Hand-over note, visit to a maker of electronics kits that sells through school and hobby dealers

They want a light-following wheeled robot kit: the pupil builds it, darkens the room a little and leads it across a desk or smooth floor with a hand torch. They expect to sell 1,000 kits a year.

What they need:
- Built up, with its leads, it goes into a storage tray 260 x 190 x 90 mm.
- Mass with batteries: 420 g at most, for the parcel rate.
- It runs on 9 V zinc-carbon batteries, IEC 6F22 (up to 48.5 x 26.5 x 17.5 mm), which every dealer has. Half an hour of stop-and-go following.
- At least 0.25 m/s on the level, and it must start on a 5% slope.
- It must tell which side the torch is on when the torch is 30 degrees off its nose.
- Pupils set it down hard: allow 20 N upward on any one wheel.
- It must be possible to stop it with one hand.
- Teachers want the gears opened and shown in class, and dealers want single gears as spares.
- Dry rooms, 10 to 35 °C.

It must fit what dealers stock:
- Wheels for a 5.4 mm shaft, 3.7 mm over two flats, 8.5 mm exposed, with a 2.2 mm centre screw.
- The size 130 motor: can 20 mm across and 15 mm over flats, 25 mm long, 2 mm shaft standing 9.5 mm out.
- A programmable control board of the common 68.6 x 53.3 mm outline.

The pupil has a screwdriver, a small spanner, pliers and a soldering iron. Anything that needs a press is done before packing.

Works cost should stay under 30 euros a kit, with tools spread over five years.

The maker has a general workshop for metal, plastics, wood and electronics, and the trade's usual suppliers of mouldings, castings, pressings, printed parts, rubber, packaging and circuit boards.

## Design

**What the brief comes down to**

I measure x forward from the wheel axis, y to the left and z up from the floor, in mm. The design mass is 340 g. The pieces add up to about 370 g, so I use 370 g for loads. On a 5% slope each of two driven wheels needs 0.37 x 9.81 x 0.05 x 0.035 / 2 = 0.0032 N m. Rolling takes about 0.003 more, so 0.0062 N m in all.

**1. Steer with two driven wheels and a ball**

Two rear wheels turn the robot by their difference in speed, and a ball castor carries the front. A steered axle needs a steering actuator and a linkage. Four driven wheels need more gearing and scrub in every turn. The castor stands 65 ahead of the axle. The decks' centre, at 43, lies between axle and ball.

**2. Clamp the gearboxes between two decks**

With a single deck, each gearbox needs a bracket and screws. Between two decks, moulded dowels hold it with no fastener of its own. The dowels are 3.85 across, in 4 mm holes 29 apart, so toe stays within 0.15 / 29, or 0.3 degrees.

The decks are 108 x 116 x 3, in phenolic laminate. In 3 mm aluminium the pair weighs 203 g instead of 102 g, which takes 340 g to 441 g, over the limit. In 2 mm aluminium only 0.2 is left behind the 1.8 deep dowel holes.

The pieces that hold the decks apart are 22.5 high: gearboxes, two brass spacers on the rear bolts, and a block at the nose.

**3. A gearbox that opens, the same on both sides**

A sealed bought gearmotor shows no gears and gives no spares, so the box is our own, closed by two screws. It is symmetrical about mid-height. The left one is the right one turned over, and ten moulds make all twenty moulded pieces. Handed boxes would add moulds that 1,000 kits a year carry badly.

The motor lies inboard, parallel to the axle. Laid fore and aft it would need a crown gear for the first mesh.

**4. 48:1 on two axes**

| Mesh | Teeth | Centres |
|---|---|---|
| Motor pinion to first gear | 9:27 | 9 |
| First to second | 9:36 | 11.25 |
| Second to third | 15:30 | 11.25 |
| Third to output | 15:30 | 11.25 |

The three equal centre distances let the first and third gears share one 2 mm steel pin. The second turns on the output shaft's own journal. Acetal meets PA6 in every mesh.

- **Torque available:** at 7 V the drive gives 0.08 N m at 0.60 A and nothing at 0.07 A, or 0.15 N m per ampere. With both motors stalled the battery gives about 0.13 A each, so 0.009 N m against 0.0062 needed. At 24:1 it would be 0.0045, and the robot would not start on the slope.
- **Teeth:** 0.08 N m on a 7.5 radius is 10.7 N. Over 2.4 of face, with a form factor of 0.3, that is 10.7 / (2.4 x 0.5 x 0.3) = 30 MPa.
- **Shaft:** 20 N at the tyre puts 39 N on the cover's bore and 19 N on the case's. The weakest section is the 4 mm journal beside the output gear, which the screw hole still enters: 144 N mm / 6.1 mm³ = 24 MPa. Acetal yields near 60 MPa, but the sharp corner there can double the stress and must be rounded.

**5. Two batteries, on edge**

A zinc-carbon 6F22 has about 20 ohm inside. Stalled motors draw 0.26 A and pull it down by 5.2 V, to 3.8 V. On a shared battery the 5 V controller would reset, so motors and logic have one each. Standing upright with their snaps, the batteries would reach 102, over the tray's 90. On edge they reach 77, and the thickest allowed clears the control board by 1.2.

**6. Seeing which side the torch is on**

The cells look 25 degrees outward. For a far lamp 30 degrees off the nose, the near cell gets cos 5 / cos 55 = 1.74 times the light of the far one. A card shade on the centre line reaches 69 past the decks. It hides most of the far cell once the lamp is about 50 to 55 degrees off.

If each cell only switched at a set light, a close torch could set off both. So each board passes on the voltage between its cell and its trimmer, and the controller compares the two. With 1.74 times the light the cells' resistances differ about 1.74^0.6 = 1.39 times. With the trimmers at 5 kilohms that is 0.4 V while the cells are near 5 kilohms, and 0.2 V near 1. From 0.05 V on, only the motor opposite the brighter cell runs; below that both run. Neither runs until a cell stands 0.3 V above the room light read at the start, which takes about half as much light again.

One board serves either side, which saves a second layout. Its cell therefore sits 45 from the centre line on the right and 37 on the left.

**7. Wheels and castor**

The 70 mm tyre sets the lower deck's underside at 20.75, the height of the bought castor with its 12 mm ball. At the estimated 90 rpm the robot does 90 x π x 0.07 / 60 = 0.33 m/s. The tyre is stretched on with a tongue in the rim's channel, so it needs no glue.

**8. Wiring that a pupil can reach**

The driver board's four sockets open at its left and front edges. They have 2, 4, 5 and 8 ways, so no plug fits the wrong one. Drive signals, 5 V and ground arch over the left edge from the control board. Each motor has two soldered wires. The barrel plug feeds the logic, and pulling it stops both motors.

The robot weighs only 0.37 x 9.81 = 3.6 N, though, and may come along with the plug. So a rocker switch in the motor battery's red lead stops it with one finger. It sits in the upper deck in front of the left gearbox, where its body has room below and no lead lies above. Its off end is pressed at x = 36, y = 29.5. With the ball at 65 and the wheels at 68.5, 36 / 65 + 29.5 / 68.5 = 0.98, which is under 1 and so inside the triangle of wheels and ball: the desk takes the push. On the free front right corner a push would tip the robot. Round the cut-out the deck is milled down to 1.5 from below, for the switch's clips.

**Making**

- Decks: milled from sheet.
- Gear case, cover and wheel centre: moulded ABS, with 0.6 degrees of draft on the case and cover walls, and side jaws for the hooks and the rim's channel.
- Pinion, second gear and output shaft: moulded acetal. First and third gears: moulded PA6.
- Motor strap: moulded polycarbonate, with side jaws for its windows.
- Tyre: moulded natural rubber.
- Nose block: ABS, sawn and drilled. Shade and foam pads: die-cut. None of these needs a mould.
- Circuit boards: etched FR4.
- Bought: motors, castor, batteries and snaps, switch, connectors, chips, light cells, pins, spacers, screws.

**Assembly**

1. At the works, press the pinion on the motor's knurled shaft and crimp the leads.
2. Lay pin, gears and output shaft in the case, grease them and screw the cover on. Slide the motor in and hook the strap.
3. Solder the boards, and two wires to each motor. Solder the motor battery's red lead to the switch, and clip the switch into the upper deck.
4. Fit castor, nose block, driver board and sensor boards to the lower deck, and push the leads on the sensor boards.
5. Set the gearmotors on their dowels, glue the shade and stand the spacers up.
6. Lay the upper deck on. Tighten the rear bolts on their spacers. Run the front nuts up only until they meet the deck.
7. Push in the driver's plugs, stretch the tyres on the wheels and screw the wheels on.
8. Tape the control board and batteries on top and connect them.
9. Set both trimmers half-way, hold the torch straight ahead and turn one trimmer until both wheels run. Then pull the barrel plug and push it in again in room light, so that the controller reads that afresh.

For service, batteries and wheels come off from outside. To reach the gears, take off the wheels, then the right battery, which stands in the way of two bolts, then the leads that run over the left edge, then the upper deck.

**Check against the brief**

- Tray: met, about 230 x 170 x 80 with leads, in 260 x 190 x 90.
- Mass: met on estimate, 340 to 370 g of 420.
- Speed: 0.33 m/s estimated, to be tested on a part-used battery.
- Slope: 0.009 against 0.0062 N m, to be tested.
- Half an hour: to be tested. About 50 mAh at 0.18 A is 0.28 h of driving, which is enough only if the motors rest half the time: the buyer must say. The logic battery never rests and gives 50 mAh too, from 7 V when fresh, so its regulator must be a low-drop one.
- Torch at 30 degrees: not yet shown. The near cell gets 74% more light, which sets the two voltages 0.2 to 0.4 V apart, and the controller turns from 0.05 V on. But room light leaves about 0.1 V as the motors start, and trimming can be 0.05 V out, so that limit must be worked out again. The sensor board's tracks and the controller's program are still to be drawn and written to suit. To be tested at 30 degrees, with the torch close and far.
- 20 N on a wheel: open until the shaft's corner is rounded and its stress worked out. Wheel, gearbox and decks are to be tested.
- One-hand stop: met. One finger on the rocker switch cuts off the motor battery, and the desk takes the push.
- Gears shown and spare: met with the wheels and the upper deck off, but for the pinion. It is supplied pressed on its motor, as a bare one needs a press; whether that serves as a spare is a question for the dealers.
- Dry rooms, 10 to 35 °C: to be tested at 10 °C, where the batteries are weakest.
- Pupil's tools: met, as pressing and crimping are done at the works.
- Stocked motor and board outline: met by size. The kit's jumpers need a board with pin headers, not socket strips. For socket strips the kit needs ten loose double-ended pins, which aren't in the model yet. They stand on strips 8.5 high, which lifts the leads from 78.6 to 87.1, still under the tray's 90.
- Stocked wheels: they fit the shaft, but need a long centre screw like the kit's 16 mm one, as the thread bites only beyond 7.5 mm into the shaft. Whether dealers will stock it is still to be asked.
- Cost: not costed, so open until the bought parts are priced and the ten moulds spread over 5,000 kits. Identical sides, sheet decks, card shade, sawn block and the single sensor board layout serve it.

Weak spots still open:
- The jumpers on the control and sensor boards are not keyed, so 5 V and ground must be checked before power goes on. They need keyed housings.
- Overtightened front nuts bend the decks, until those bolts get spacers too.
- One bolt holds each sensor board, so a knock can turn it. The deck needs a hole for a second.
- A torch held more than about 22 degrees above the cells can shine over the shade, and level light passes under it to the lowest part of the far cell. Ahead of the decks it must be made taller and reach lower.

design.py (build123d, millimetres) builds the pieces and their assembly, and ends with product, the parts list, where each made piece names the folder of its shop programs. Its other words: bodies: what moves as one, the first standing still; joins: how the copies of a body hold; joints: a tree, each at 0 in the pose drawn; holds_by: the pair that keeps a setting, or hand, or load; couples: gears, screws, belts and cables; rolls: how it runs on the floor; cables: drawn only; order: each copy with the way it comes from, and how far; show: about six seconds of the product at work; slack: loose by nature, but captive; along: threaded on before the wire is fixed; yearly: how many are made in a year; spec: the ratings, loads, sizes and flows of such a product; drives: what moves each axis; tolerances: datums, sizes and fits that matter, by piece. Part 1 of 2:

FILE: design.py
"""Light following robot kit: two decks pegged and bolted on two offset gearmotors, a ball castor, two light sensors and a shade."""
from math import acos, cos, degrees, radians, sin, tan

from build123d import *


# x runs forward from the wheel axis, y to the robot's left.
STANDING = (Align.CENTER, Align.CENTER, Align.MIN)
HANGING = (Align.CENTER, Align.CENTER, Align.MAX)
DRAFT = 0.6
SLOPE = tan(radians(DRAFT))
LEAD_IN = 0.3

# Wheel; its z points outboard from the middle of the tyre
TYRE_D, TYRE_W, TYRE_EDGE = 70, 8, 0.6
LUGS, GROOVE_R, GROOVE_DEPTH = 32, 3, 0.9
RIM_D, RIM_BORE, RIM_COVE, RIM_EDGE_R = 58, 52, 1.5, 0.5
SPOKES, SPOKE_W, SPOKE_TURN, WINDOW_IN, WINDOW_OUT = 4, 9, 2, 12.5, 20
CROWN_FOOT, CROWN_TOP, CROWN_H, RECESS_D = 10, 8, 1.5, 6
TYRE_STRETCH = 1.2  # the tyre is moulded 2% under its seat
CHANNEL_D, CHANNEL_W, TONGUE_W = 56, 5, 4.6  # the tyre's tongue lies in a channel round the rim
WEB_T, HUB_D, HUB_L, HUB_FLOOR, SOCKET_PLAY = 2, 9, 7.2, 1.2, 0.15

# Gear train, 48:1 in four greased spur meshes; z runs outboard from the gearbox's inboard face
MODULE, PRESSURE_ANGLE, BACKLASH, ROOT_ROUND = 0.5, 20, 0.12, 0.15
PINION_TEETH, FIRST_TEETH, SECOND_TEETH, THIRD_TEETH, OUTPUT_TEETH = 9, (27, 9), (36, 15), (30, 15), 30
SHIFTS = {9: 0.4, 27: -0.4, 36: -0.4, 15: 0.2, 30: -0.2}  # by number of teeth; each mesh sums to nought
ADDENDA = {9: 0.85, 15: 1, 27: 1.2, 30: 1.2, 36: 1.2}  # in modules; with all play taken up every mesh keeps a contact ratio over 1.1
DEDENDA = {9: 1.35, 15: 1.35, 27: 1.25, 30: 1.25, 36: 1.25}
PIN_X = MODULE * (THIRD_TEETH[1] + OUTPUT_TEETH) / 2
MOTOR_X = PIN_X + MODULE * (PINION_TEETH + FIRST_TEETH[0]) / 2
RATIO = FIRST_TEETH[0] / PINION_TEETH * SECOND_TEETH[0] / FIRST_TEETH[1] * THIRD_TEETH[0] / SECOND_TEETH[1] * OUTPUT_TEETH / THIRD_TEETH[1]
PINION_SEAT_L, PINION_CAP, PINION_GRIP = 4.5, 0.8, 0.06  # pressed on the rotor's knurl until its closed end stops, with the motor's tail on the anvil
PINION_BORE_LIMITS = (-0.04, 0.03)  # every pinion is tight on the shaft
PINION_L = PINION_SEAT_L + PINION_CAP
FIRST_Z, SECOND_Z, THIRD_Z, OUTPUT_Z = 3, 5.4, 8, 10.6
GEAR_L, FACE_W, FIRST_FACE_W, OUTPUT_FACE_W, END_PLAY = 5, 2, 1.8, 2.4, 0.2
PIN_D, PIN_L, PIN_CHAMFER, PIN_PLAY, PIN_SEAT_PLAY = 2, 14, 0.2, 0.1, 0.03
JOURNAL_D, JOURNAL_Z, JOURNAL_PLAY = 4, 0.5, 0.12  # the journal and both bores on it have the same draft
SHAFT_D, SHAFT_FLATS, SHAFT_OUT, FLAT_L = 5.4, 3.7, 8.5, 7.5  # the TT / BO gearmotor's standard shaft
PILOT_D, SCREW_HOLE_D = 1.75, 2.4  # for 2.2 tapping screws
SHAFT_BORE, SHAFT_HOLE_L = 2.4, 15.5  # the wheel screw passes between the flats and bites in the round shaft behind them

# Gearbox
BOX_REAR, BOX_FRONT, BOX_H, BOX_T, BOX_Y = -12, 30, 22.5, 16, 43
BOX_REAR_R, BOX_FRONT_R, BOX_EDGE_R = 4.5, 2.5, 1
CRADLE_L, CRADLE_D, CRADLE_FLATS, CRADLE_PLAY = 12, 22.3, 17.8, 0.2
HOOK_Z, HOOK_W, HOOK_L, HOOK_LAND, HOOK_H = -7.5, 4.6, 4.2, 0.8, 1.5
SPLIT, WALL, FLOOR, COVE_R = 8, 1.3, 0.9, 0.5
CRADLE_ROOT_R = 0.7  # half a wall, inside and outside the cradle, and round the motor's collar
PIN_BOSS_D, JOURNAL_BOSS_D, SHAFT_BOSS_D = 4.4, 6.8, 8.4
CASE_SCREWS = [(20.5, side * 7.4) for side in (-1, 1)]
SCREW_BOSS_D, SCREW_SEAT_Z, SCREW_SEAT_D = 6.6, 11, 4.6
PEGS = [(-8.7, side * 7.9) for side in (-1, 1)]  # they locate the cover
POST_D, PEG_D, PEG_L, PEG_PLAY, PEG_HOLE_L = 3.8, 1.6, 2, 0.15, 3
MOTOR_Z, MOTOR_SEAT_D = -3, 9  # a collar holds the motor back, so that its stock shaft ends short of the third gear
DOWELS_X, DOWEL_L = (-4.5, 24.5), 1.6  # two dowels into each deck set track, toe and camber; they are moulded half on the case and half on the cover
DOWEL_HOLE_D, DOWEL_HOLE_L, DOWEL_PLAY = 4, 1.8, 0.15

# Motor, size 130; z runs from its face
CAN_D, CAN_FLATS, CAN_L, CAP_L = 20, 15, 20.5, 4.5
NOSE_D, NOSE_L, NOSE_PLAY, TAIL_D, TAIL_L = 6.15, 1.7, 0.1, 10, 2.3  # the two bushes' housings
MOTOR_WALL, MAGNET_BORE, BRUSH_ROOM_D, BUSH_D = 1, 13.6, 10, 2.04
ROTOR_SHAFT_D, ROTOR_OUT, COMMUTATOR_D = 2, 9.5, 4  # the size 130 motor's standard shaft
PINION_Z = MOTOR_Z + ROTOR_OUT - PINION_SEAT_L
KNURL_TEETH, KNURL_L, KNURL_GROOVE = 12, 4, 0.15
POLES, ARMATURE_D, ARMATURE_Z, ARMATURE_L, POLE_GAP = 3, 12.8, -5, 10, 1.6
TAB_X, TAB_Y, TAB_Z, TAB_W, TAB_T = 10.5, 6.8, -22.5, 1.6, 0.4  # solder tabs
MOTOR_RPM = 12000  # at 7 V

# Strap
STRAP_T, STRAP_W, STRAP_BEND_R, STRAP_WEB = 1.6, 11, 1.5, 4
PIP_D, PIP_H, PIP_Y = 2, 0.6, 7  # two pips bear on the motor's end cap
STRAP_PRELOAD = 0.2  # hooked on, the bridge is bowed by this much: it holds the motor on its collar and turns the legs in on the cradle
STRAP_Z = MOTOR_Z - CAN_L - CAP_L - PIP_H + STRAP_PRELOAD
STRAP_L = HOOK_Z + STRAP_WEB - STRAP_Z
STRAP_WINDOW_W, STRAP_WINDOW_L = 5, 5
STRAP_HOLE_D, STRAP_EYE_W, STRAP_EYE_L = TAIL_D + 0.3, 14, 18  # round the motor's tail bush

# Decks and shade
DECK_REAR, DECK_FRONT, DECK_W, DECK_T, DECK_R = -11, 97, 116, 3, 2
AXLE_Z = TYRE_D / 2
LOWER_TOP = AXLE_Z - BOX_H / 2
LOWER_Z = LOWER_TOP - DECK_T
UPPER_Z = LOWER_TOP + BOX_H
UPPER_TOP = UPPER_Z + DECK_T
FRONT_BOLTS = [(37, side * 47.5) for side in (-1, 1)]
REAR_BOLTS, SPACER_D = [(-6, side * 37) for side in (-1, 1)], 6  # each through a spacer as long as the gearbox is high
CLAMP_BOLTS = FRONT_BOLTS + REAR_BOLTS
DOWEL_HOLES = [(x, side * (BOX_Y + SPLIT)) for side in (-1, 1) for x in DOWELS_X]  # blind, in the decks' inner faces
SHADE_X, SHADE_L, SHADE_T = 85, 81, 3
FLUTES, FLUTE_PITCH, FLUTE_R, FLUTE_DIP = 13, 6.3, 16, 0.15  # B flute: the liners dip between its crests
BLOCK_L, BLOCK_W = DECK_FRONT - SHADE_X, 6  # left of the shade's root: it carries the shade and holds the decks' noses apart
BLOCK_AT, BLOCK_SCREW_PITCH, BLOCK_PILOT_L = (SHADE_X + BLOCK_L / 2, (SHADE_T + BLOCK_W) / 2), 6, 8
BLOCK_SCREWS = [(BLOCK_AT[0] + way * BLOCK_SCREW_PITCH / 2, BLOCK_AT[1]) for way in (-1, 1)]

# Fasteners: diameter, head across and high, point across and long
M3_PAN = (3, 5.6, 2.4, 2.3, 0.36)  # ISO 7045
TAPPING_PAN = (2.2, 4.2, 1.83, 0.4, 1.76)
CLAMP_BOLT_L, SENSOR_BOLT_L = 35, 12
CASTOR_BOLT_L, CASE_SCREW_L, WHEEL_SCREW_L = 10, 9.5, 16
BOLT_D, BOLT_HOLE_D, NUT_FLATS, NUT_H = M3_PAN[0], 3.2, 5.5, 2.4
LOCK_NUT_H, LOCK_RING_D = 4, 5.2  # on the castor's and the clamp bolts

# Castor
CASTOR_X, CASTOR_PCD = 65, 27
CASTOR_BOLTS = [(CASTOR_X + CASTOR_PCD / 2 * cos(radians(a)), CASTOR_PCD / 2 * sin(radians(a))) for a in (0, 120, 240)]
BALL_D, BALL_PLAY, CUP_D, CUP_MOUTH_D, CUP_MOUTH_Z = 12, 0.2, 16, 12.6, 3.5
CASTOR_FLANGE_D, CASTOR_FLANGE_T = 35, 1

# Boards and their connectors
BOARD_T, PITCH, ROW_GAP = 1.6, 2.54, 7.62
HEADER_H, POST_W, POST_L, JUMPER_W, JUMPER_L = 2.5, 0.64, 6, 2.5, 14
CHIP_SOCKET_H, CHIP_H, CHIP_W, CHIP_LEG_W, CHIP_LEG_T = 3.6, 3.2, 6.4, 1.3, 0.3
LEG_D, LEG_HOLE_D, POST_HOLE_D, TAIL = 0.5, 0.8, 1, 2.7
CONTACT_GRIP = 0.04  # sprung contacts close by this much on their pins
CONTACT_D = POST_W * 2 ** 0.5 - CONTACT_GRIP
XH_PITCH, XH_H, XH_FLOOR, XH_POST_H, XH_MATED = 2.5, 7, 2, 6.5, 9.8  # JST XH
XH_BACK, XH_FRONT, XH_END, XH_WALL, XH_KEY_W, XH_PLAY = 2.35, 3.4, 2.45, 0.8, 1, 0.05  # JST XH
XH_AXIS, XH_SETBACK, XH_HEEL, XH_HEEL_W = 3.75, 2.2, 2.3, 1.2  # JST XH, side entry
XH_MATING = Plane((0, -XH_SETBACK, XH_AXIS), x_dir=(1, 0, 0), z_dir=(0, -1, 0))

# Sensor board; x from its rear edge
SENSOR_L, SENSOR_W, SENSOR_TOE = 41, 25, 4
SENSOR_OUTLINE = [(0, -SENSOR_W / 2), (SENSOR_L, -SENSOR_W / 2), (SENSOR_L, SENSOR_W / 2), (0, SENSOR_W / 2)]
SENSOR_HOLES = [(4, side * 8.5) for side in (-1, 1)]  # one board serves either side
SENSOR_BOLTS = [(93.5, side * 52.5) for side in (-1, 1)]
SENSOR_HEADER_AT, TRIMMER_AT, CELL_AT = (10.5, 1.8), (23.5, 6.7), (37.5, -4)
TRIMMER_LEGS = [(2.5, 2.5), (-2.5, 0), (2.5, -2.5)]
TRIMMER_W, TRIMMER_FOOT, TRIMMER_H, KNOB_D, KNOB_H, KNOB_SLOT = 6.4, 1.4, 4.2, 6, 1.6, (3.6, 0.7)
KNOB_STEM_D, KNOB_PLAY, TRIMMER_SWING = 2.4, 0.05, 105
CELL_D, CELL_FLATS, CELL_T, CELL_PITCH, CELL_REACH, CELL_DROP = 5, 4.3, 2, 3.4, 8, 1.5
CELL_KNEE, CELL_SPLAY = 3.5, 25  # each cell looks outward, so a far lamp 10 deg off the nose gives the near one 18% more light, and at 30 deg 74%

# Control board, with the Arduino Uno's outline; from its rear right corner
CONTROL_AT = (-10, -28)
CONTROL_OUTLINE = [(0, 0), (66, 0), (66, 2.5), (68.6, 5.1), (68.6, 38), (66, 40.5), (66, 51.8), (64.5, 53.3), (0, 53.3)]
CONTROLLER_AT, ANALOGUE_AT, POWER_AT, DRIVE_AT = (47.5, 16.4), (57.2, 7), (33, 7), (18, 48.3)
SIGNAL_WAYS, POWER_WAYS = 6, 5  # the power header is the only one of its length, and no header carries more than 5 V
JACK_AT, JACK_LEGS, JACK_HOLE_D = (11.9, 13.5), [(0, 0), (-6, 0), (-3, -4.7)], 1.6
JACK_MOUTH, JACK_L, JACK_W, JACK_H, JACK_AXIS, JACK_FACE_T, JACK_BORE = -13.7, 14.4, 9, 11, 6.5, 3.5, 6.3
BARREL_D, BARREL_BORE, BARREL_L = 5.5, 2.1, 9.5  # DC plug 5.5 x 2.1, centre positive
PLUG_NECK, PLUG_GRIP, PLUG_RELIEF = (8.5, 15), (9.5, 11), (6.5, 13)
GRIP_RIBS, GRIP_RIB_PITCH, RELIEF_RINGS, RELIEF_RING_PITCH = 4, 1.3, 3, 3.6

# Driver board; from its rear right corner
DRIVER_AT, DRIVER_L, DRIVER_W = (48, 9), 38, 47
DRIVER_OUTLINE = [(0, 0), (DRIVER_L, 0), (DRIVER_L, DRIVER_W), (0, DRIVER_W)]
# The sockets open at the left and front edges, where a finger reaches between the decks; no two have the same number of ways.
FRONT_PINS, LEFT_PINS = DRIVER_L - XH_SETBACK - XH_H, DRIVER_W - XH_SETBACK - XH_H
SOCKETS = {"controller": (8, 13, LEFT_PINS, 180), "battery": (2, 31.5, LEFT_PINS, 180),
           "motors": (4, FRONT_PINS, 7.5, 90), "sensors": (5, FRONT_PINS, 22.5, 90)}  # ways, place and turn

# Batteries, IEC 6F22; z runs from the bottom to the studs
BATTERY_L, BATTERY_H, BATTERY_T, BATTERY_R = 45, 26, 17, 3
SEAM_W, SEAM_DEPTH, SEAM_R = 1.6, 0.6, 0.8
STUD_PITCH, STUD_H, STUD_D, SOCKET_STUD_D = 12.7, 3, 5.7, 8.3
SNAP_L, SNAP_W, SNAP_T, OUTLET_W, OUTLET_REACH = 25, 13, 2.5, 6.5, 14.5
RIGHT_BATTERY_AT = (44.5, -38)
LEFT_BATTERY_AT, LEFT_BATTERY_TURN = (69, 10), 5

# Rocker switch KCD11, in the upper deck; z runs from the deck's top
SWITCH_AT, SWITCH_FACE, SWITCH_FACE_T = (36, 33.5), (10.5, 15), 2
SWITCH_HOLE, SWITCH_HOLE_R, SWITCH_PLAY = (8.5, 13.5), 0.5, 0.4
SWITCH_RELIEF, SWITCH_PANEL_T = (12, 18), 1.5  # the deck is thinned from below for the switch's clips
SWITCH_BODY_H, SWITCH_CLIP_W, SWITCH_ROCKER_W, SWITCH_ROCKER_H = 11, 4, 7.5, 3
SWITCH_TAB_PITCH, SWITCH_TAB_W, SWITCH_TAB_L = 7, 3, 5.5

# Double-sided foam tape
PAD_L, PAD_W, PAD_T, PAD_R = 30, 12, 2, 1
THICK_PAD_W, THICK_PAD_T = 7, 3  # lifts the driver board over a castor bolt
CONTROL_PADS = [(48, 33, 0), (21, 26, 90)]
DRIVER_PADS = [(34, 16, 90), (19, 43, 0), (4, 20, 90)]  # under both rows of sockets and the rear edge

# Wires
WIRE_D, ARCH_Z = 1.2, 78
WIRE_WAY, IN_JUMPER, IN_PLUG = 1.6, JUMPER_L - POST_L, XH_MATED - XH_POST_H  # a wire runs on inside its connector, to the pin
UPPER_RUN, LOWER_RUN = UPPER_Z - 0.65, UPPER_Z - 3.3  # two layers under the upper deck
LOOM_X, LOOM_Y, LOOM_PITCH = 38.5, 63, 1.6  # where the jumpers pass the upper deck's left edge
LOOP_X = 93  # where the wires of the front plugs turn back


def row(count, pitch):
    return [(k - (count - 1) / 2) * pitch for k in range(count)]


def chip_legs(count):
    return [(x, y) for x in row(count // 2, PITCH) for y in row(2, ROW_GAP)]


def moved(points, x, y, turn=0):
    return [tuple((Location((x, y), turn) * Location(p)).position)[:2] for p in points]


def flatted(diameter, flats):
    with BuildSketch() as section:
        Circle(diameter / 2)
        Rectangle(flats, diameter + 1, mode=Mode.INTERSECT)
    return section.sketch


def cross(length, width):
    with BuildSketch() as slots:
        Rectangle(length, width)
        Rectangle(width, length)
    return slots.sketch


def gear_outline(teeth):
    """Involute teeth, the first on +x; each flank is radial below the base circle."""
    shift, angle = SHIFTS[teeth], radians(PRESSURE_ANGLE)
    pitch_r = MODULE * teeth / 2
    base_r, root_r = pitch_r * cos(angle), pitch_r - MODULE * (DEDENDA[teeth] - shift)
    tip_r = pitch_r + MODULE * (ADDENDA[teeth] + shift)
    thickness = MODULE * (radians(90) + 2 * shift * tan(angle)) - BACKLASH / 2

    def edge(r, side, tooth):
        roll = acos(min(base_r / r, 1))
        half = thickness / (2 * pitch_r) + tan(angle) - angle - tan(roll) + roll
        return Vector(r, 0).rotate(Axis.Z, 360 * tooth / teeth + side * degrees(half))

    flank, foot_r = (base_r, (base_r + tip_r) / 2, tip_r), min(root_r + ROOT_ROUND, base_r - 0.05)
    edges = []
    for k in range(teeth):
        edges += [
            Edge.make_line(edge(foot_r, -1, k), edge(base_r, -1, k)),
            Edge.make_three_point_arc(*(edge(r, -1, k) for r in flank)),
            Edge.make_three_point_arc(*(edge(tip_r, side, k) for side in (-1, 0, 1))),
            Edge.make_three_point_arc(*(edge(r, 1, k) for r in flank[::-1])),
            Edge.make_line(edge(base_r, 1, k), edge(foot_r, 1, k)),
            Edge.make_three_point_arc(edge(foot_r, 1, k), edge(root_r, 0, k + 0.5), edge(foot_r, -1, k + 1)),
        ]
    return Face(Wire(edges))


def gearbox_outline(inset=0):
    with BuildSketch() as outline:
        with Locations(((BOX_REAR + BOX_FRONT) / 2, 0)):
            Rectangle(BOX_FRONT - BOX_REAR - 2 * inset, BOX_H - 2 * inset)
        fillet(outline.vertices().group_by(Axis.X)[0], BOX_REAR_R - inset)
        fillet(outline.vertices().group_by(Axis.X)[-1], BOX_FRONT_R - inset)
    return outline.sketch


def drafted(diameter, height):
    """The diameter at the far end of a moulded boss or hole."""
    return diameter - 2 * height * SLOPE


# Chassis


def deck(holes):
    """The face toward the gearboxes is up."""
    with BuildPart() as part:
        with BuildSketch():
            with Locations(((DECK_REAR + DECK_FRONT) / 2, 0)):
                RectangleRounded(DECK_FRONT - DECK_REAR, DECK_W, DECK_R)
            for diameter, places in holes:
                with Locations(places):
                    Circle(diameter / 2, mode=Mode.SUBTRACT)
        extrude(amount=DECK_T)
        with Locations(Plane.XY.offset(DECK_T)), Locations(DOWEL_HOLES):
            Hole(DOWEL_HOLE_D / 2, DOWEL_HOLE_L)
    return part.part


def make_upper_deck():
    """It is turned over in the robot, so the switch's y changes sign here."""
    with BuildPart() as part:
        add(deck([(BOLT_HOLE_D, CLAMP_BOLTS)]))
        for outline, radius, foot in ((SWITCH_HOLE, SWITCH_HOLE_R, 0), (SWITCH_RELIEF, DECK_R, SWITCH_PANEL_T)):
            with BuildSketch(Plane.XY.offset(foot)):
                with Locations((SWITCH_AT[0], -SWITCH_AT[1])):
                    RectangleRounded(*outline, radius)
            extrude(amount=DECK_T - foot, mode=Mode.SUBTRACT)
    return part.part


def make_lower_deck():
    return deck([(BOLT_HOLE_D, CLAMP_BOLTS + CASTOR_BOLTS + SENSOR_BOLTS), (SCREW_HOLE_D, BLOCK_SCREWS)])


def make_spacer():
    with BuildPart() as part:
        Cylinder(SPACER_D / 2, BOX_H, align=STANDING)
        Hole(BOLT_HOLE_D / 2)
        chamfer(part.edges().filter_by(GeomType.CIRCLE), PIN_CHAMFER)
    return part.part


def make_shade():
    with BuildPart() as part:
        with BuildSketch():
            Rectangle(SHADE_L, BOX_H)
        extrude(amount=SHADE_T)
        with BuildSketch(Plane.XZ):
            with Locations((0, SHADE_T / 2)), GridLocations(FLUTE_PITCH, SHADE_T + 2 * (FLUTE_R - FLUTE_DIP), FLUTES, 2):
                Circle(FLUTE_R)
        extrude(amount=BOX_H / 2, both=True, mode=Mode.SUBTRACT)
    return part.part


def make_shade_block():
    with BuildPart() as part:
        Box(BLOCK_L, BLOCK_W, BOX_H, align=STANDING)
        with Locations(Plane.XY.reverse()), GridLocations(BLOCK_SCREW_PITCH, 0, len(BLOCK_SCREWS), 1):
            CounterSinkHole(PILOT_D / 2, SCREW_HOLE_D / 2, BLOCK_PILOT_L, 90)
    return part.part


def pad(length, width, thickness):
    with BuildPart() as part:
        with BuildSketch():
            RectangleRounded(length, width, PAD_R)
        extrude(amount=thickness)
    return part.part


def make_tape_pad():
    return pad(PAD_L, PAD_W, PAD_T)


def make_thick_tape_pad():
    return pad(PAD_L, THICK_PAD_W, THICK_PAD_T)


def make_castor_cup():
    flange_z = LOWER_Z - CASTOR_FLANGE_T
    with BuildPart() as part:
        with BuildSketch(Plane.XZ) as section:
            Polygon((0, CUP_MOUTH_Z), (CUP_MOUTH_D / 2, CUP_MOUTH_Z), (CUP_D / 2, BALL_D / 2 + 1), (CUP_D / 2, flange_z),
                    (CASTOR_FLANGE_D / 2, flange_z), (CASTOR_FLANGE_D / 2, LOWER_Z), (CUP_D / 2 - CASTOR_FLANGE_T, LOWER_Z),
                    (CUP_D / 2 - CASTOR_FLANGE_T, BALL_D + 1), (0, BALL_D + 1), align=None)
            fillet(section.vertices().filter_by(lambda v: abs(v.X - CUP_D / 2) < 1e-6), CASTOR_FLANGE_T)
        revolve(axis=Axis.Z)
        with Locations((0, 0, (BALL_D - BALL_PLAY) / 2)):
            Sphere((BALL_D + BALL_PLAY) / 2, mode=Mode.SUBTRACT)
        with Locations((0, 0, LOWER_Z)), PolarLocations(CASTOR_PCD / 2, len(CASTOR_BOLTS)):
            Hole(BOLT_HOLE_D / 2, CASTOR_FLANGE_T)
    return part.part


def make_castor_ball():
    with BuildPart() as part:
        Sphere(BALL_D / 2)
    return part.part


# Wheel


def make_wheel_centre():
    side, web, lean = TYRE_W / 2, WEB_T / 2, 2 * SLOPE
    flank, crown = CHANNEL_W / 2, web + CROWN_H
    with BuildPart() as part:
        with BuildSketch(Plane.XZ) as section:
            Polygon((SCREW_HOLE_D / 2, -web - HUB_L), (HUB_D / 2 - HUB_L * lean, -web - HUB_L), (HUB_D / 2, crown - WEB_T),
                    (CROWN_TOP - 1, crown - WEB_T), (CROWN_FOOT - 1, -web), (RIM_BORE / 2, -web), (RIM_BORE / 2 + side * lean, -side),
                    (RIM_D / 2, -side), (RIM_D / 2, -flank), (CHANNEL_D / 2, -flank), (CHANNEL_D / 2, flank), (RIM_D / 2, flank), (RIM_D / 2, side),
                    (RIM_BORE / 2 + side * lean, side), (RIM_BORE / 2, web), (CROWN_FOOT, web), (CROWN_TOP, crown),
                    (RECESS_D / 2, crown), (RECESS_D / 2, HUB_FLOOR - web), (SCREW_HOLE_D / 2, HUB_FLOOR - web), align=None)
            fillet(section.vertices().filter_by(lambda v: abs(v.X - RIM_BORE / 2) < 1e-6), RIM_COVE)
            fillet(section.vertices().filter_by(lambda v: v.X in (CROWN_TOP, CROWN_FOOT)), RIM_COVE)
            fillet(section.vertices().filter_by(lambda v: v.X > WINDOW_OUT and abs(abs(v.Y) - side) < 1e-6), RIM_EDGE_R)
            fillet(section.vertices().filter_by(lambda v: v.X in (HUB_D / 2, RECESS_D / 2)), COVE_R)
        revolve(axis=Axis.Z)
        with BuildSketch():
            Circle(WINDOW_OUT)
            Circle(WINDOW_IN, mode=Mode.SUBTRACT)
            with PolarLocations(WINDOW_OUT, SPOKES):
                Rectangle(2 * WINDOW_OUT, SPOKE_W, mode=Mode.SUBTRACT)
        extrude(amount=web, both=True, mode=Mode.SUBTRACT)
        extrude(Plane.XY.offset(-web - HUB_L) * flatted(SHAFT_D + SOCKET_PLAY, SHAFT_FLATS + SOCKET_PLAY), HUB_L, taper=DRAFT, mode=Mode.SUBTRACT)
        chamfer(part.faces().sort_by(Axis.Z)[0].inner_wires()[0].edges(), LEAD_IN)
    return part.part


def make_tyre():
    """As moulded, before it is stretched on."""
    side, bore, tongue, flank = TYRE_W / 2, (RIM_D - TYRE_STRETCH) / 2, (CHANNEL_D - TYRE_STRETCH) / 2, TONGUE_W / 2
    with BuildPart() as part:
        with BuildSketch(Plane.XZ) as section:
            Polygon((bore, -side), (TYRE_D / 2, -side), (TYRE_D / 2, side), (bore, side), (bore, flank), (tongue, flank),
                    (tongue, -flank), (bore, -flank), align=None)
            chamfer(section.vertices().group_by(Axis.X)[-1], TYRE_EDGE)
        revolve(axis=Axis.Z)
        with BuildSketch():
            with PolarLocations(TYRE_D / 2 - GROOVE_DEPTH + GROOVE_R, LUGS, start_angle=180 / LUGS):
                Circle(GROOVE_R)
        extrude(amount=side, both=True, mode=Mode.SUBTRACT)
    return part.part


# Gearmotor


def boss_feet(half, floor):
    """The edges at which free-standing bosses meet a case half's floor."""
    return half.edges().filter_by(GeomType.CIRCLE).filter_by(lambda e: e.is_closed and abs(e.arc_center.Z - floor) < 1e-6)


def half_dowels(keep):
    """They run right across a case half, whose room is cut afterwards."""
    with BuildPart() as part:
        with Locations([(x, 0, SPLIT) for x in DOWELS_X]):
            Cylinder((DOWEL_HOLE_D - DOWEL_PLAY) / 2, BOX_H + 2 * DOWEL_L, rotation=(90, 0, 0))
        chamfer(part.edges().filter_by(GeomType.CIRCLE), LEAD_IN)
        split(bisect_by=Plane.XY.offset(SPLIT), keep=keep)
    return part.part


def make_gear_case():
    """The inboard half, with the motor's cradle. The round at the cradle's root runs out into the case's sides."""
    with BuildPart() as part:
        Box(3 * BOX_FRONT, 2 * BOX_H, SPLIT, align=STANDING)
        extrude(Pos(MOTOR_X, 0) * flatted(CRADLE_D, CRADLE_FLATS), CRADLE_L, dir=(0, 0, -1), taper=DRAFT)
        mouth = CRADLE_PLAY + 2 * CRADLE_L * SLOPE
        extrude(Pos(MOTOR_X, 0, -CRADLE_L) * flatted(CAN_D + mouth, CAN_FLATS + mouth), CRADLE_L, dir=(0, 0, 1), taper=DRAFT, mode=Mode.SUBTRACT)
        with Locations((MOTOR_X, 0, MOTOR_Z)):
            Cone(drafted(MOTOR_SEAT_D, -MOTOR_Z) / 2, MOTOR_SEAT_D / 2, -MOTOR_Z, align=STANDING)
        fillet(part.edges().filter_by_position(Axis.Z, -0.01, 0.01).filter_by(lambda e: (e.center() - Vector(MOTOR_X, 0)).length < CRADLE_D), CRADLE_ROOT_R)
        extrude(Plane.XY.offset(SPLIT) * gearbox_outline(), SPLIT + CRADLE_L, dir=(0, 0, -1), taper=DRAFT, mode=Mode.INTERSECT)

        add(half_dowels(Keep.BOTTOM))
        extrude(Plane.XY.offset(SPLIT) * gearbox_outline(WALL), SPLIT - WALL, dir=(0, 0, -1), taper=DRAFT, mode=Mode.SUBTRACT)
        fillet(part.edges().filter_by_position(Axis.Z, WALL - 0.01, WALL + 0.01), COVE_R)
        for places, diameter, top in ((CASE_SCREWS, SCREW_BOSS_D, SPLIT), (PEGS, POST_D, SPLIT),
                                      ([(0, 0)], JOURNAL_BOSS_D, SECOND_Z - END_PLAY), ([(PIN_X, 0)], PIN_BOSS_D, FIRST_Z - END_PLAY)):
            with Locations(Plane.XY.offset(WALL)), Locations(places):
                Cone(diameter / 2, drafted(diameter, top - WALL) / 2, top - WALL, align=STANDING)
        fillet(boss_feet(part.part, WALL), COVE_R)
        with Locations(Plane.XY.offset(SPLIT)), Locations(PEGS):
            Cylinder(PEG_D / 2, PEG_L, align=STANDING)
        chamfer(part.edges().group_by(Axis.Z)[-1], LEAD_IN)

        root, tip = CRADLE_FLATS / 2 - LEAD_IN, CRADLE_FLATS / 2 + HOOK_H
        with BuildSketch(Plane.XZ.shift_origin((MOTOR_X, 0, 0))):
            Polygon((root, HOOK_Z - HOOK_L), (tip, HOOK_Z - HOOK_LAND), (tip, HOOK_Z), (root, HOOK_Z), align=None)
            mirror(about=Plane.YZ)
        extrude(amount=HOOK_W / 2, both=True)

        with Locations((MOTOR_X, 0, MOTOR_Z)):
            Cylinder((NOSE_D + NOSE_PLAY) / 2, WALL - MOTOR_Z, align=STANDING, mode=Mode.SUBTRACT)
        chamfer(part.edges().filter_by(GeomType.CIRCLE).filter_by_position(Axis.Z, MOTOR_Z - 0.01, MOTOR_Z + 0.01).sort_by(SortBy.RADIUS)[0], LEAD_IN)
        bore = JOURNAL_D + JOURNAL_PLAY
        Cone(drafted(bore, OUTPUT_Z) / 2, bore / 2, OUTPUT_Z, align=STANDING, mode=Mode.SUBTRACT)
        with Locations((PIN_X, 0, FLOOR)):
            Cylinder((PIN_D + PIN_SEAT_PLAY) / 2, SPLIT, align=STANDING, mode=Mode.SUBTRACT)
        with Locations(Plane.XY.offset(FLOOR)), Locations(CASE_SCREWS):
            Cone(drafted(PILOT_D, SPLIT - FLOOR) / 2, PILOT_D / 2, SPLIT - FLOOR, align=STANDING, mode=Mode.SUBTRACT)
        mouths = part.edges().filter_by(GeomType.CIRCLE).filter_by(lambda e: e.is_closed and e.arc_center.Z > WALL + 2 * COVE_R)
        chamfer(mouths.filter_by(lambda e: e.arc_center.X > -1 and e.radius < bore / 2), LEAD_IN)
    return part.part


def make_gear_cover():
    """The outboard half."""
    ceiling, boss_z = BOX_T - WALL, THIRD_Z + GEAR_L + END_PLAY
    with BuildPart() as part:
        extrude(Plane.XY.offset(SPLIT) * gearbox_outline(), BOX_T - SPLIT, taper=DRAFT)
        fillet(part.edges().group_by(Axis.Z)[-1], BOX_EDGE_R)
        add(half_dowels(Keep.TOP))
        extrude(Plane.XY.offset(SPLIT) * gearbox_outline(WALL), ceiling - SPLIT, taper=DRAFT, mode=Mode.SUBTRACT)
        fillet(part.edges().filter_by_position(Axis.Z, ceiling - 0.01, ceiling + 0.01), COVE_R)
        for places, diameter, foot in ((CASE_SCREWS, SCREW_BOSS_D, SPLIT), (PEGS, POST_D, SPLIT),
                                       ([(0, 0)], SHAFT_BOSS_D, boss_z), ([(PIN_X, 0)], PIN_BOSS_D, boss_z)):
            with Locations(Plane.XY.offset(foot)), Locations(places):
                Cone(drafted(diameter, ceiling - foot) / 2, diameter / 2, ceiling - foot, align=STANDING)
        fillet(boss_feet(part.part, ceiling), COVE_R)
        with Locations((0, 0, BOX_T)):
            Hole((SHAFT_D + JOURNAL_PLAY) / 2, BOX_T - SPLIT)
        with Locations((PIN_X, 0, BOX_T - FLOOR)):
            Cylinder((PIN_D + PIN_SEAT_PLAY) / 2, BOX_T - SPLIT, align=HANGING, mode=Mode.SUBTRACT)
        mouths = part.edges().filter_by(GeomType.CIRCLE).filter_by(lambda e: abs(e.arc_center.Z - boss_z) < 1e-6)
        chamfer([e for e in mouths if e.radius < PIN_D / 2 + 0.1 or abs(e.radius - (SHAFT_D + JOURNAL_PLAY) / 2) < 1e-6], LEAD_IN)
        with Locations(Plane.XY.offset(SPLIT)):
            with Locations(PEGS):
                Cylinder((PEG_D + PEG_PLAY) / 2, PEG_HOLE_L, align=STANDING, mode=Mode.SUBTRACT)
            with Locations(CASE_SCREWS):
                Cylinder(SCREW_HOLE_D / 2, SCREW_SEAT_Z - SPLIT, align=STANDING, mode=Mode.SUBTRACT)
        with Locations(Plane.XY.offset(SCREW_SEAT_Z)), Locations(CASE_SCREWS):
            Cone(drafted(SCREW_SEAT_D, BOX_T - SCREW_SEAT_Z) / 2, SCREW_SEAT_D / 2, BOX_T - SCREW_SEAT_Z, align=STANDING, mode=Mode.SUBTRACT)
    return part.part


def stepped_gear(teeth, face_width, length, bore, draft=False):
    with BuildPart() as part:
        extrude(gear_outline(teeth[0]), face_width)
        extrude(Plane.XY.offset(face_width) * gear_outline(teeth[1]), length - face_width)
        if draft:
            Cone(drafted(bore, length) / 2, bore / 2, length, align=STANDING, mode=Mode.SUBTRACT)
        else:
            Cylinder(bore / 2, length, align=STANDING, mode=Mode.SUBTRACT)
        chamfer(part.faces().sort_by(Axis.Z)[0].inner_wires()[0].edges(), LEAD_IN)
    return part.part


def make_first_gear():
    return stepped_gear(FIRST_TEETH, FIRST_FACE_W, THIRD_Z - END_PLAY - FIRST_Z, PIN_D + PIN_PLAY)


def make_second_gear():
    return stepped_gear(SECOND_TEETH, FACE_W, GEAR_L, JOURNAL_D + JOURNAL_PLAY, draft=True)


def make_third_gear():
    return stepped_gear(THIRD_TEETH, FACE_W, GEAR_L, PIN_D + PIN_PLAY)


def make_pinion():
    with BuildPart() as part:
        extrude(gear_outline(PINION_TEETH), PINION_L)
        Cylinder((ROTOR_SHAFT_D - PINION_GRIP) / 2, PINION_SEAT_L, align=STANDING, mode=Mode.SUBTRACT)
        chamfer(part.faces().sort_by(Axis.Z)[0].inner_wires()[0].edges(), PIN_CHAMFER)
    return part.part


def make_output_shaft():
    end = BOX_T + SHAFT_OUT
    with BuildPart() as part:
        with Locations((0, 0, JOURNAL_Z)):
            Cone(drafted(JOURNAL_D, OUTPUT_Z - JOURNAL_Z) / 2, JOURNAL_D / 2, OUTPUT_Z - JOURNAL_Z, align=STANDING)
        extrude(Plane.XY.offset(OUTPUT_Z) * gear_outline(OUTPUT_TEETH), OUTPUT_FACE_W)
        with Locations((0, 0, OUTPUT_Z)):
            Cylinder(SHAFT_D / 2, end - FLAT_L - OUTPUT_Z, align=STANDING)
        extrude(Plane.XY.offset(end - FLAT_L) * flatted(SHAFT_D, SHAFT_FLATS), FLAT_L, taper=DRAFT)
        ends = part.edges().group_by(Axis.Z)
        chamfer(ends[0] + ends[-1], LEAD_IN)
        with Locations((0, 0, end)):
            Cone(drafted(SHAFT_BORE, FLAT_L) / 2, SHAFT_BORE / 2, FLAT_L, align=HANGING, mode=Mode.SUBTRACT)
        with Locations((0, 0, end - FLAT_L)):
            Cone(drafted(PILOT_D, SHAFT_HOLE_L - FLAT_L) / 2, PILOT_D / 2, SHAFT_HOLE_L - FLAT_L, align=HANGING, mode=Mode.SUBTRACT)
    return part.part


def strap_profile(inset=0):
    """The strap's outside, or with an inset its inside; the legs lean out as the cradle does."""
    foot = CRADLE_FLATS / 2 + STRAP_T - inset - (STRAP_T - inset - STRAP_Z) * SLOPE
    tip = foot + (STRAP_L + STRAP_T - inset) * SLOPE
    with BuildSketch(Plane.XZ) as profile:
        Polygon((-foot, inset - STRAP_T), (foot, inset - STRAP_T), (tip, STRAP_L), (-tip, STRAP_L), align=None)
        fillet(profile.vertices().group_by(Axis.Y)[0], STRAP_BEND_R + STRAP_T - inset)
    return profile.sketch


def make_motor_strap():
    """As moulded. The bridge's inside is z = 0; its pips press on the motor's end cap, and its legs hook on the cradle."""
    with BuildPart() as part:
        extrude(strap_profile(), STRAP_W / 2, both=True)
        extrude(strap_profile(STRAP_T), STRAP_W / 2, both=True, mode=Mode.SUBTRACT)
        with BuildSketch(Plane.YZ) as side:
            with Locations((0, -STRAP_T)):
                Trapezoid(STRAP_W, STRAP_L + STRAP_T, 90 - DRAFT, align=(Align.CENTER, Align.MIN))
            fillet(side.vertices().group_by(Axis.Y)[-1], STRAP_BEND_R)
        extrude(amount=CRADLE_FLATS, both=True, mode=Mode.INTERSECT)
        with BuildSketch():
            SlotOverall(STRAP_EYE_L, STRAP_EYE_W, rotation=90)
        extrude(amount=-STRAP_T)
        Hole(STRAP_HOLE_D / 2, STRAP_T)
        with GridLocations(0, 2 * PIP_Y, 1, 2):
            Cone(PIP_D / 2, PIP_D / 2 - LEAD_IN, PIP_H, align=STANDING)
        with Locations((0, 0, STRAP_L - STRAP_WEB)):
            Box(2 * CRADLE_FLATS, STRAP_WINDOW_W, STRAP_WINDOW_L, align=HANGING, mode=Mode.SUBTRACT)
    return part.part


def make_motor_can():
    with BuildPart() as part:
        extrude(flatted(CAN_D, CAN_FLATS), -CAN_L)
        fillet(part.edges().group_by(Axis.Z)[-1], MOTOR_WALL)
        Cylinder(NOSE_D / 2, NOSE_L, align=STANDING)
        with Locations((0, 0, -MOTOR_WALL)):
            Cylinder(MAGNET_BORE / 2, CAN_L, align=HANGING, mode=Mode.SUBTRACT)
        Hole(BUSH_D / 2)
    return part.part


def make_motor_end_cap():
    with BuildPart() as part:
        extrude(Plane.XY.offset(-CAN_L) * flatted(CAN_D, CAN_FLATS), -CAP_L)
        fillet(part.edges().group_by(Axis.Z)[0], MOTOR_WALL)
        with Locations((0, 0, -CAN_L - CAP_L)):
            Cylinder(TAIL_D / 2, TAIL_L, align=HANGING)
        with Locations([(TAB_X, y, TAB_Z) for y in row(2, 2 * TAB_Y)]):
            Box(TAB_X / 2, TAB_W, TAB_T, align=(Align.MAX, Align.CENTER, Align.CENTER))
        with Locations((0, 0, -CAN_L)):
            CounterBoreHole(BUSH_D / 2, BRUSH_ROOM_D / 2, CAP_L - MOTOR_WALL, CAP_L + MOTOR_WALL)
    return part.part


def make_rotor():
    """Shaft, three-pole armature and commutator."""
    inside = MOTOR_WALL + END_PLAY
    with BuildPart() as part:
        with Locations((0, 0, ROTOR_OUT)):
            Cylinder(ROTOR_SHAFT_D / 2, ROTOR_OUT + CAN_L + CAP_L + MOTOR_WALL - END_PLAY, align=HANGING)
        chamfer(part.edges().group_by(Axis.Z)[-1], PIN_CHAMFER)
        with BuildSketch(Plane.XY.offset(ROTOR_OUT)):
            with PolarLocations(ROTOR_SHAFT_D / 2, KNURL_TEETH):
                Rectangle(KNURL_GROOVE, KNURL_GROOVE, rotation=45)
        extrude(amount=-KNURL_L, mode=Mode.SUBTRACT)
        with BuildSketch(Plane.XY.offset(ARMATURE_Z)):
            Circle(ARMATURE_D / 2)
            with PolarLocations(ARMATURE_D / 2, POLES):
                Rectangle(ARMATURE_D / 2, POLE_GAP, mode=Mode.SUBTRACT)
        extrude(amount=-ARMATURE_L)
        with Locations((0, 0, -inside)):
            Cylinder(COMMUTATOR_D / 2, CAN_L + CAP_L - 2 * inside, align=HANGING)
    return part.part


def make_gear_pin():
    with BuildPart() as part:  # ISO 2338
        Cylinder(PIN_D / 2, PIN_L, align=STANDING)
        chamfer(part.edges().filter_by(GeomType.CIRCLE), PIN_CHAMFER)
    return part.part


# Fasteners


def pan_screw(length, d, head_d, head_h, tip_d, tip_l):
    crown, rim = (0.3 * head_d, head_h), (head_d / 2, 0.45 * head_h)
    with BuildPart() as part:
        with BuildSketch(Plane.XZ):
            with BuildLine():
                Polyline(crown, (0, head_h), (0, -length), (tip_d / 2, -length), (d / 2, tip_l - length), (d / 2, 0), (head_d / 2, 0), rim)
                RadiusArc(rim, crown, -0.7 * head_h)
            make_face()
        revolve(axis=Axis.Z)
        extrude(Plane.XY.offset(head_h) * cross(head_d / 2, head_d / 8), -head_h / 2, mode=Mode.SUBTRACT)
    return part.part


def make_clamp_bolt():
    return pan_screw(CLAMP_BOLT_L, *M3_PAN)


def make_castor_bolt():
    return pan_screw(CASTOR_BOLT_L, *M3_PAN)


def make_sensor_bolt():
    return pan_screw(SENSOR_BOLT_L, *M3_PAN)


def make_case_screw():
    return pan_screw(CASE_SCREW_L, *TAPPING_PAN)


def make_wheel_screw():
    return pan_screw(WHEEL_SCREW_L, *TAPPING_PAN)


def make_nut():
    with BuildPart() as part:  # ISO 4032
        Cylinder(NUT_FLATS * 0.6, NUT_H, align=STANDING)
        chamfer(part.edges().filter_by(GeomType.CIRCLE), 2 * LEAD_IN)
        with BuildSketch():
            RegularPolygon(NUT_FLATS / 2, 6, major_radius=False)
        extrude(amount=NUT_H, mode=Mode.INTERSECT)
        Hole(BOLT_D / 2)
    return part.part


def make_lock_nut():
    with BuildPart() as part:  # ISO 10511
        add(make_nut())
        with Locations((0, 0, NUT_H)):
            Cylinder(LOCK_RING_D / 2, LOCK_NUT_H - NUT_H, align=STANDING)
        chamfer(part.edges().group_by(Axis.Z)[-1], LEAD_IN)
        Hole(BOLT_D / 2)
    return part.part


# Boards


def board(outline, holes):
    with BuildPart() as part:
        with BuildSketch():
            Polygon(*outline, align=None)
            for diameter, places in holes:
                with Locations(places):
                    Circle(diameter / 2, mode=Mode.SUBTRACT)
        extrude(amount=BOARD_T)
    return part.part


def pins(count, pitch, x, y, turn=0):
    return moved([(along, 0) for along in row(count, pitch)], x, y, turn)


def make_sensor_board():
    return board(SENSOR_OUTLINE, [
        (BOLT_HOLE_D, SENSOR_HOLES),
        (POST_HOLE_D, pins(3, PITCH, *SENSOR_HEADER_AT, 90) + moved(TRIMMER_LEGS, *TRIMMER_AT)),
        (LEG_HOLE_D, pins(2, CELL_PITCH, *CELL_AT, 90))])


def make_control_board():
    return board(CONTROL_OUTLINE, [
        (POST_HOLE_D, [p for at in (ANALOGUE_AT, DRIVE_AT) for p in pins(SIGNAL_WAYS, PITCH, *at)] + pins(POWER_WAYS, PITCH, *POWER_AT)),
        (LEG_HOLE_D, moved(chip_legs(28), *CONTROLLER_AT)),
        (JACK_HOLE_D, moved(JACK_LEGS, *JACK_AT))])


def make_driver_board():
    return board(DRIVER_OUTLINE, [(POST_HOLE_D, [p for ways, *at in SOCKETS.values() for p in pins(ways, XH_PITCH, *at)])])


# Bought electrical parts; z = 0 is the top of the board


def socketed_chip(legs):
    length = legs // 2 * PITCH
    with BuildPart() as part:
        Box(length, ROW_GAP + PITCH, CHIP_SOCKET_H, align=STANDING)
        with Locations((0, 0, CHIP_SOCKET_H)):
            Box(length - PITCH / 4, CHIP_W, CHIP_H, align=STANDING)
            chamfer(part.edges().group_by(Axis.Z)[-1], LEAD_IN)
            with Locations(chip_legs(legs)):
                Box(CHIP_LEG_W, CHIP_LEG_T, CHIP_H / 2, align=STANDING)
        with Locations((0, 0, CHIP_SOCKET_H + CHIP_H / 2)), GridLocations(PITCH, 0, legs // 2, 1):
            Box(CHIP_LEG_W, ROW_GAP, CHIP_LEG_T, align=HANGING)
        with Locations((length / 2 - PITCH / 8, 0, CHIP_SOCKET_H + CHIP_H)):
            Hole(CHIP_W / 8, CHIP_H / 4)  # marks the end with pin 1
        with Locations(chip_legs(legs)):
            Cylinder(LEG_D / 2, TAIL, align=HANGING)
    return part.part


def make_controller_chip():
    return socketed_chip(28)


def make_trimmer():
    with BuildPart() as part:
        with BuildSketch(Plane.XY.offset(TRIMMER_FOOT)):
            RectangleRounded(TRIMMER_W, TRIMMER_W, TRIMMER_W / 10)
        extrude(amount=TRIMMER_H - TRIMMER_FOOT)
        with Locations(TRIMMER_LEGS):
            Box(POST_W, CHIP_LEG_W, TRIMMER_FOOT, align=STANDING)
            Cylinder(LEG_HOLE_D / 2, TAIL, align=HANGING)
        Hole((KNOB_STEM_D + KNOB_PLAY) / 2)
    return part.part


def make_trimmer_knob():
    with BuildPart() as part:
        with Locations((0, 0, TRIMMER_H)):
            Cylinder(KNOB_D / 2, KNOB_H, align=STANDING)
            Cylinder(KNOB_STEM_D / 2, TRIMMER_H - TRIMMER_FOOT + KNOB_PLAY, align=HANGING)
        with Locations((0, 0, TRIMMER_FOOT - KNOB_PLAY)):
            Cylinder(KNOB_D / 4, TRIMMER_FOOT / 2, align=HANGING)  # the stem's riveted end
        chamfer(part.edges().group_by(Axis.Z)[-1], LEAD_IN)
        extrude(Plane.XY.offset(TRIMMER_H + KNOB_H) * cross(*KNOB_SLOT), -KNOB_H / 2, mode=Mode.SUBTRACT)
    return part.part


def make_light_cell():
    """The right one, soldered from below. Its leads run forward under the board and up to the board's level, where the cell is turned outward."""
    height = -BOARD_T - CELL_DROP
    middle = Plane((CELL_REACH + CELL_T / 2, 0, -BOARD_T / 2), x_dir=(0, 1, 0), z_dir=(1, 0, 0)).rotated((0, 0, -CELL_SPLAY - SENSOR_TOE))
    with BuildPart() as disc:
        extrude(Plane.XY.offset(-CELL_T / 2) * Rot(0, 0, 90) * flatted(CELL_D, CELL_FLATS), CELL_T)
        fillet(disc.edges().group_by(Axis.Z)[-1], LEAD_IN)
    with BuildPart() as part:
        add(middle * disc.part)
        for y in row(2, CELL_PITCH):
            with BuildLine() as way:
                FilletPolyline((0, y, 0), (0, y, height), (CELL_KNEE, y, height), *(middle.from_local_coords((y, 0, z)) for z in (-CELL_T, 0)), radius=2 * LEG_D)
            with BuildSketch(Plane((0, y, 0))):
                Circle(LEG_D / 2)
            sweep(path=way.line)
    return part.part


def make_left_light_cell():
    with BuildPart() as part:
        add(make_light_cell())
        mirror(about=Plane.XZ, mode=Mode.REPLACE)
    return part.part


def pin_header(count):
    with BuildPart() as part:
        Box(count * PITCH, JUMPER_W, HEADER_H, align=STANDING)
        with BuildSketch():
            with GridLocations(PITCH, JUMPER_W, count + 1, 2):
                Rectangle(LEG_D, LEG_D, rotation=45)  # break-off notches
        extrude(amount=HEADER_H, mode=Mode.SUBTRACT)
        with Locations((0, 0, -TAIL)), GridLocations(PITCH, 0, count, 1):
            Box(POST_W, POST_W, TAIL + HEADER_H + POST_L, align=STANDING)
    return part.part


def make_sensor_header():
    return pin_header(3)


def make_control_header():
    return pin_header(SIGNAL_WAYS)


def make_power_header():
    return pin_header(POWER_WAYS)


def make_jumper_socket():
    with BuildPart() as part:
        Box(JUMPER_W, JUMPER_W, JUMPER_L, align=STANDING)
        Cylinder(CONTACT_D / 2, POST_L, align=STANDING, mode=Mode.SUBTRACT)
        with Locations((0, 0, POST_L)):
            Box(WIRE_WAY, WIRE_WAY, IN_JUMPER, align=STANDING, mode=Mode.SUBTRACT)
        with Locations((JUMPER_W / 2, 0, POST_L - JUMPER_W)):
            Box(POST_W, WIRE_WAY, JUMPER_W, mode=Mode.SUBTRACT)  # the contact's latch window
    return part.part


def keyed_outline(count, play):
    """The section of an XH plug, with its two key ribs."""
    span = (count - 1) * XH_PITCH
    with BuildSketch() as outline:
        with Locations((0, (XH_BACK - XH_FRONT) / 2)):
            Rectangle(span + 2 * (XH_END - XH_WALL - play), XH_BACK + XH_FRONT - 2 * (XH_WALL + play))
        with Locations([(x, XH_BACK) for x in row(2, span)]):
            Rectangle(XH_KEY_W - 2 * play, XH_BACK, align=(Align.CENTER, Align.MAX))
    return outline.sketch


def keyed_socket(count):
    """Side entry: the mouth faces -y, and the key slots are on top."""
    width, ahead = (count - 1) * XH_PITCH + 2 * XH_END, (Align.CENTER, Align.MAX, Align.MIN)
    with BuildPart() as part:
        with Locations((0, -XH_SETBACK)):
            Box(width, XH_H, XH_AXIS + XH_BACK, align=ahead)
        with Locations((0, XH_HEEL)), GridLocations(width - XH_HEEL_W, 0, 2, 1):
            Box(XH_HEEL_W, XH_HEEL + XH_SETBACK, XH_AXIS, align=ahead)
        extrude(XH_MATING.offset(XH_FLOOR) * keyed_outline(count, 0), XH_H, mode=Mode.SUBTRACT)
        with Locations((0, 0, -TAIL)), GridLocations(XH_PITCH, 0, count, 1):
            Box(POST_W, POST_W, TAIL + XH_AXIS + POST_W / 2, align=STANDING)
        with Locations((0, 0, XH_AXIS - POST_W / 2)), GridLocations(XH_PITCH, 0, count, 1):
            Box(POST_W, XH_SETBACK + XH_POST_H, POST_W, align=ahead)
    return part.part


def keyed_plug(count):
    with BuildPart() as part:
        extrude(Plane.XY.offset(XH_FLOOR) * keyed_outline(count, XH_PLAY), XH_MATED - XH_FLOOR)
        with Locations((0, (XH_BACK - XH_FRONT) / 2, XH_MATED)):
            Box((count - 1) * XH_PITCH + 2 * XH_END, XH_BACK + XH_FRONT - 2 * XH_WALL, XH_WALL, align=HANGING)
        with GridLocations(XH_PITCH, 0, count, 1):
            Cylinder(CONTACT_D / 2, XH_POST_H, align=STANDING, mode=Mode.SUBTRACT)
            with Locations((0, 0, XH_POST_H)):
                Box(WIRE_WAY, WIRE_WAY, IN_PLUG, align=STANDING, mode=Mode.SUBTRACT)
    return part.part


def make_two_way_socket():
    return keyed_socket(SOCKETS["battery"][0])


def make_two_way_plug():
    return keyed_plug(SOCKETS["battery"][0])


def make_four_way_socket():
    return keyed_socket(SOCKETS["motors"][0])


def make_four_way_plug():
    return keyed_plug(SOCKETS["motors"][0])


def make_five_way_socket():
    return keyed_socket(SOCKETS["sensors"][0])


def make_five_way_plug():
    return keyed_plug(SOCKETS["sensors"][0])


def make_eight_way_socket():
    return keyed_socket(SOCKETS["controller"][0])


def make_eight_way_plug():
    return keyed_plug(SOCKETS["controller"][0])

def make_barrel_jack():
    mouth = Plane.YZ.offset(JACK_MOUTH)
    with BuildPart() as part:
        with BuildSketch(mouth):
            Rectangle(JACK_W, JACK_AXIS, align=(Align.CENTER, Align.MIN))
            with Locations((0, JACK_AXIS)):
                Circle(JACK_W / 2 - LEAD_IN)
        extrude(amount=JACK_L)
        with BuildSketch(mouth):
            Rectangle(JACK_W, JACK_H, align=(Align.CENTER, Align.MIN))
        extrude(amount=JACK_FACE_T)
        with BuildSketch(mouth):
            with Locations((0, JACK_AXIS)):
                Circle(JACK_BORE / 2)
                Circle((BARREL_BORE + CONTACT_GRIP) / 2, mode=Mode.SUBTRACT)
        extrude(amount=BARREL_L + LEAD_IN, mode=Mode.SUBTRACT)
        with Locations(JACK_LEGS):
            Box(2 * POST_W, POST_W, 2 * TAIL)
    return part.part


def make_barrel_plug():
    """The barrel points to +z from the shoulder."""
    (neck_d, neck_l), (grip_d, grip_l), (relief_d, relief_l) = PLUG_NECK, PLUG_GRIP, PLUG_RELIEF
    with BuildPart() as part:
        Cylinder(BARREL_D / 2, BARREL_L, align=STANDING)
        chamfer(part.edges().group_by(Axis.Z)[-1], LEAD_IN)
        Cylinder(neck_d / 2, neck_l, align=HANGING)
        with Locations((0, 0, -neck_l)):
            Cone(neck_d / 2 - LEAD_IN, grip_d / 2, grip_l, align=HANGING)
        with Locations((0, 0, -neck_l - grip_l)):
            Cone(relief_d / 2 - LEAD_IN, relief_d / 2 + LEAD_IN, relief_l, align=HANGING)
        with BuildSketch(Plane.XZ):
            with Locations((grip_d / 2, -neck_l - grip_l / 3)), GridLocations(0, GRIP_RIB_PITCH, 1, GRIP_RIBS):
                Rectangle(GRIP_RIB_PITCH, GRIP_RIB_PITCH / 3)
            with Locations((relief_d / 2, -neck_l - grip_l - relief_l / 2)), GridLocations(0, RELIEF_RING_PITCH, 1, RELIEF_RINGS):
                Rectangle(relief_d / 3, RELIEF_RING_PITCH / 3)
        revolve(axis=Axis.Z, mode=Mode.SUBTRACT)
        Cylinder(BARREL_BORE / 2, BARREL_L, align=STANDING, mode=Mode.SUBTRACT)
    return part.part


def studs(way):
    """The solid stud and the hollow one that takes its mate."""
    with BuildSketch() as pair:
        with Locations((way * STUD_PITCH / 2, 0)):
            Circle(STUD_D / 2)
        with Locations((-way * STUD_PITCH / 2, 0)):
            Circle(SOCKET_STUD_D / 2)
            Circle((STUD_D - CONTACT_GRIP) / 2, mode=Mode.SUBTRACT)
    return pair.sketch


def make_rocker_switch():
    """Switched on; a push on the raised end stops the robot. Its sprung clips grip the deck's cut-out."""
    end = SWITCH_HOLE[1] / 2 - SWITCH_PLAY
    with BuildPart() as part:
        Box(*SWITCH_FACE, SWITCH_FACE_T, align=STANDING)
        Box(SWITCH_HOLE[0] - SWITCH_PLAY, SWITCH_HOLE[1] - SWITCH_PLAY, SWITCH_BODY_H, align=HANGING)
        Box(SWITCH_CLIP_W, SWITCH_HOLE[1] + CONTACT_GRIP, DECK_T, align=HANGING)
        with BuildSketch(Plane.YZ):
            Polygon((-end, 0), (end, 0), (end, SWITCH_FACE_T), (0, SWITCH_FACE_T + SWITCH_ROCKER_H / 3), (-end, SWITCH_FACE_T + SWITCH_ROCKER_H), align=None)
        extrude(amount=SWITCH_ROCKER_W / 2, both=True)
        with Locations((0, 0, -SWITCH_BODY_H)), GridLocations(0, SWITCH_TAB_PITCH, 1, 2):
            Box(SWITCH_TAB_W, TAB_T, SWITCH_TAB_L, align=HANGING)
    return part.part


def make_battery():
    with BuildPart() as part:
        with BuildSketch():
            RectangleRounded(BATTERY_H, BATTERY_T, BATTERY_R)
        extrude(amount=BATTERY_L)
        fillet(part.edges().filter_by(Plane.XY), SEAM_R)
        with BuildSketch():
            RectangleRounded(BATTERY_H - 2 * SEAM_W, BATTERY_T - 2 * SEAM_W, BATTERY_R - SEAM_W)
        extrude(amount=SEAM_DEPTH, mode=Mode.SUBTRACT)
        extrude(Plane.XY.offset(BATTERY_L) * studs(1), STUD_H)
    return part.part


def make_battery_snap():
    with BuildPart() as part:
        with BuildSketch():
            SlotOverall(SNAP_L, SNAP_W)
            Rectangle(OUTLET_W, OUTLET_REACH, align=(Align.CENTER, Align.MIN))
        extrude(amount=SNAP_T)
        fillet(part.edges().group_by(Axis.Z)[-1], SEAM_R)
        extrude(studs(-1), LEAD_IN - STUD_H)
    return part.part


# Places

GEARBOXES = [Location((0, -BOX_Y, AXLE_Z), (90, 0, 0)), Location((0, BOX_Y, AXLE_Z), (-90, 0, 0))]
MOTORS = [box * Pos(MOTOR_X, 0, MOTOR_Z) for box in GEARBOXES]
WHEELS = [box * Location((0, 0, BOX_T + SHAFT_OUT + WEB_T / 2), SPOKE_TURN) for box in GEARBOXES]
SENSORS = [Location((*bolt, LOWER_TOP), toe) * Pos(-hole[0], -hole[1]) for bolt, hole, toe in zip(SENSOR_BOLTS, SENSOR_HOLES, (SENSOR_TOE, -SENSOR_TOE))]
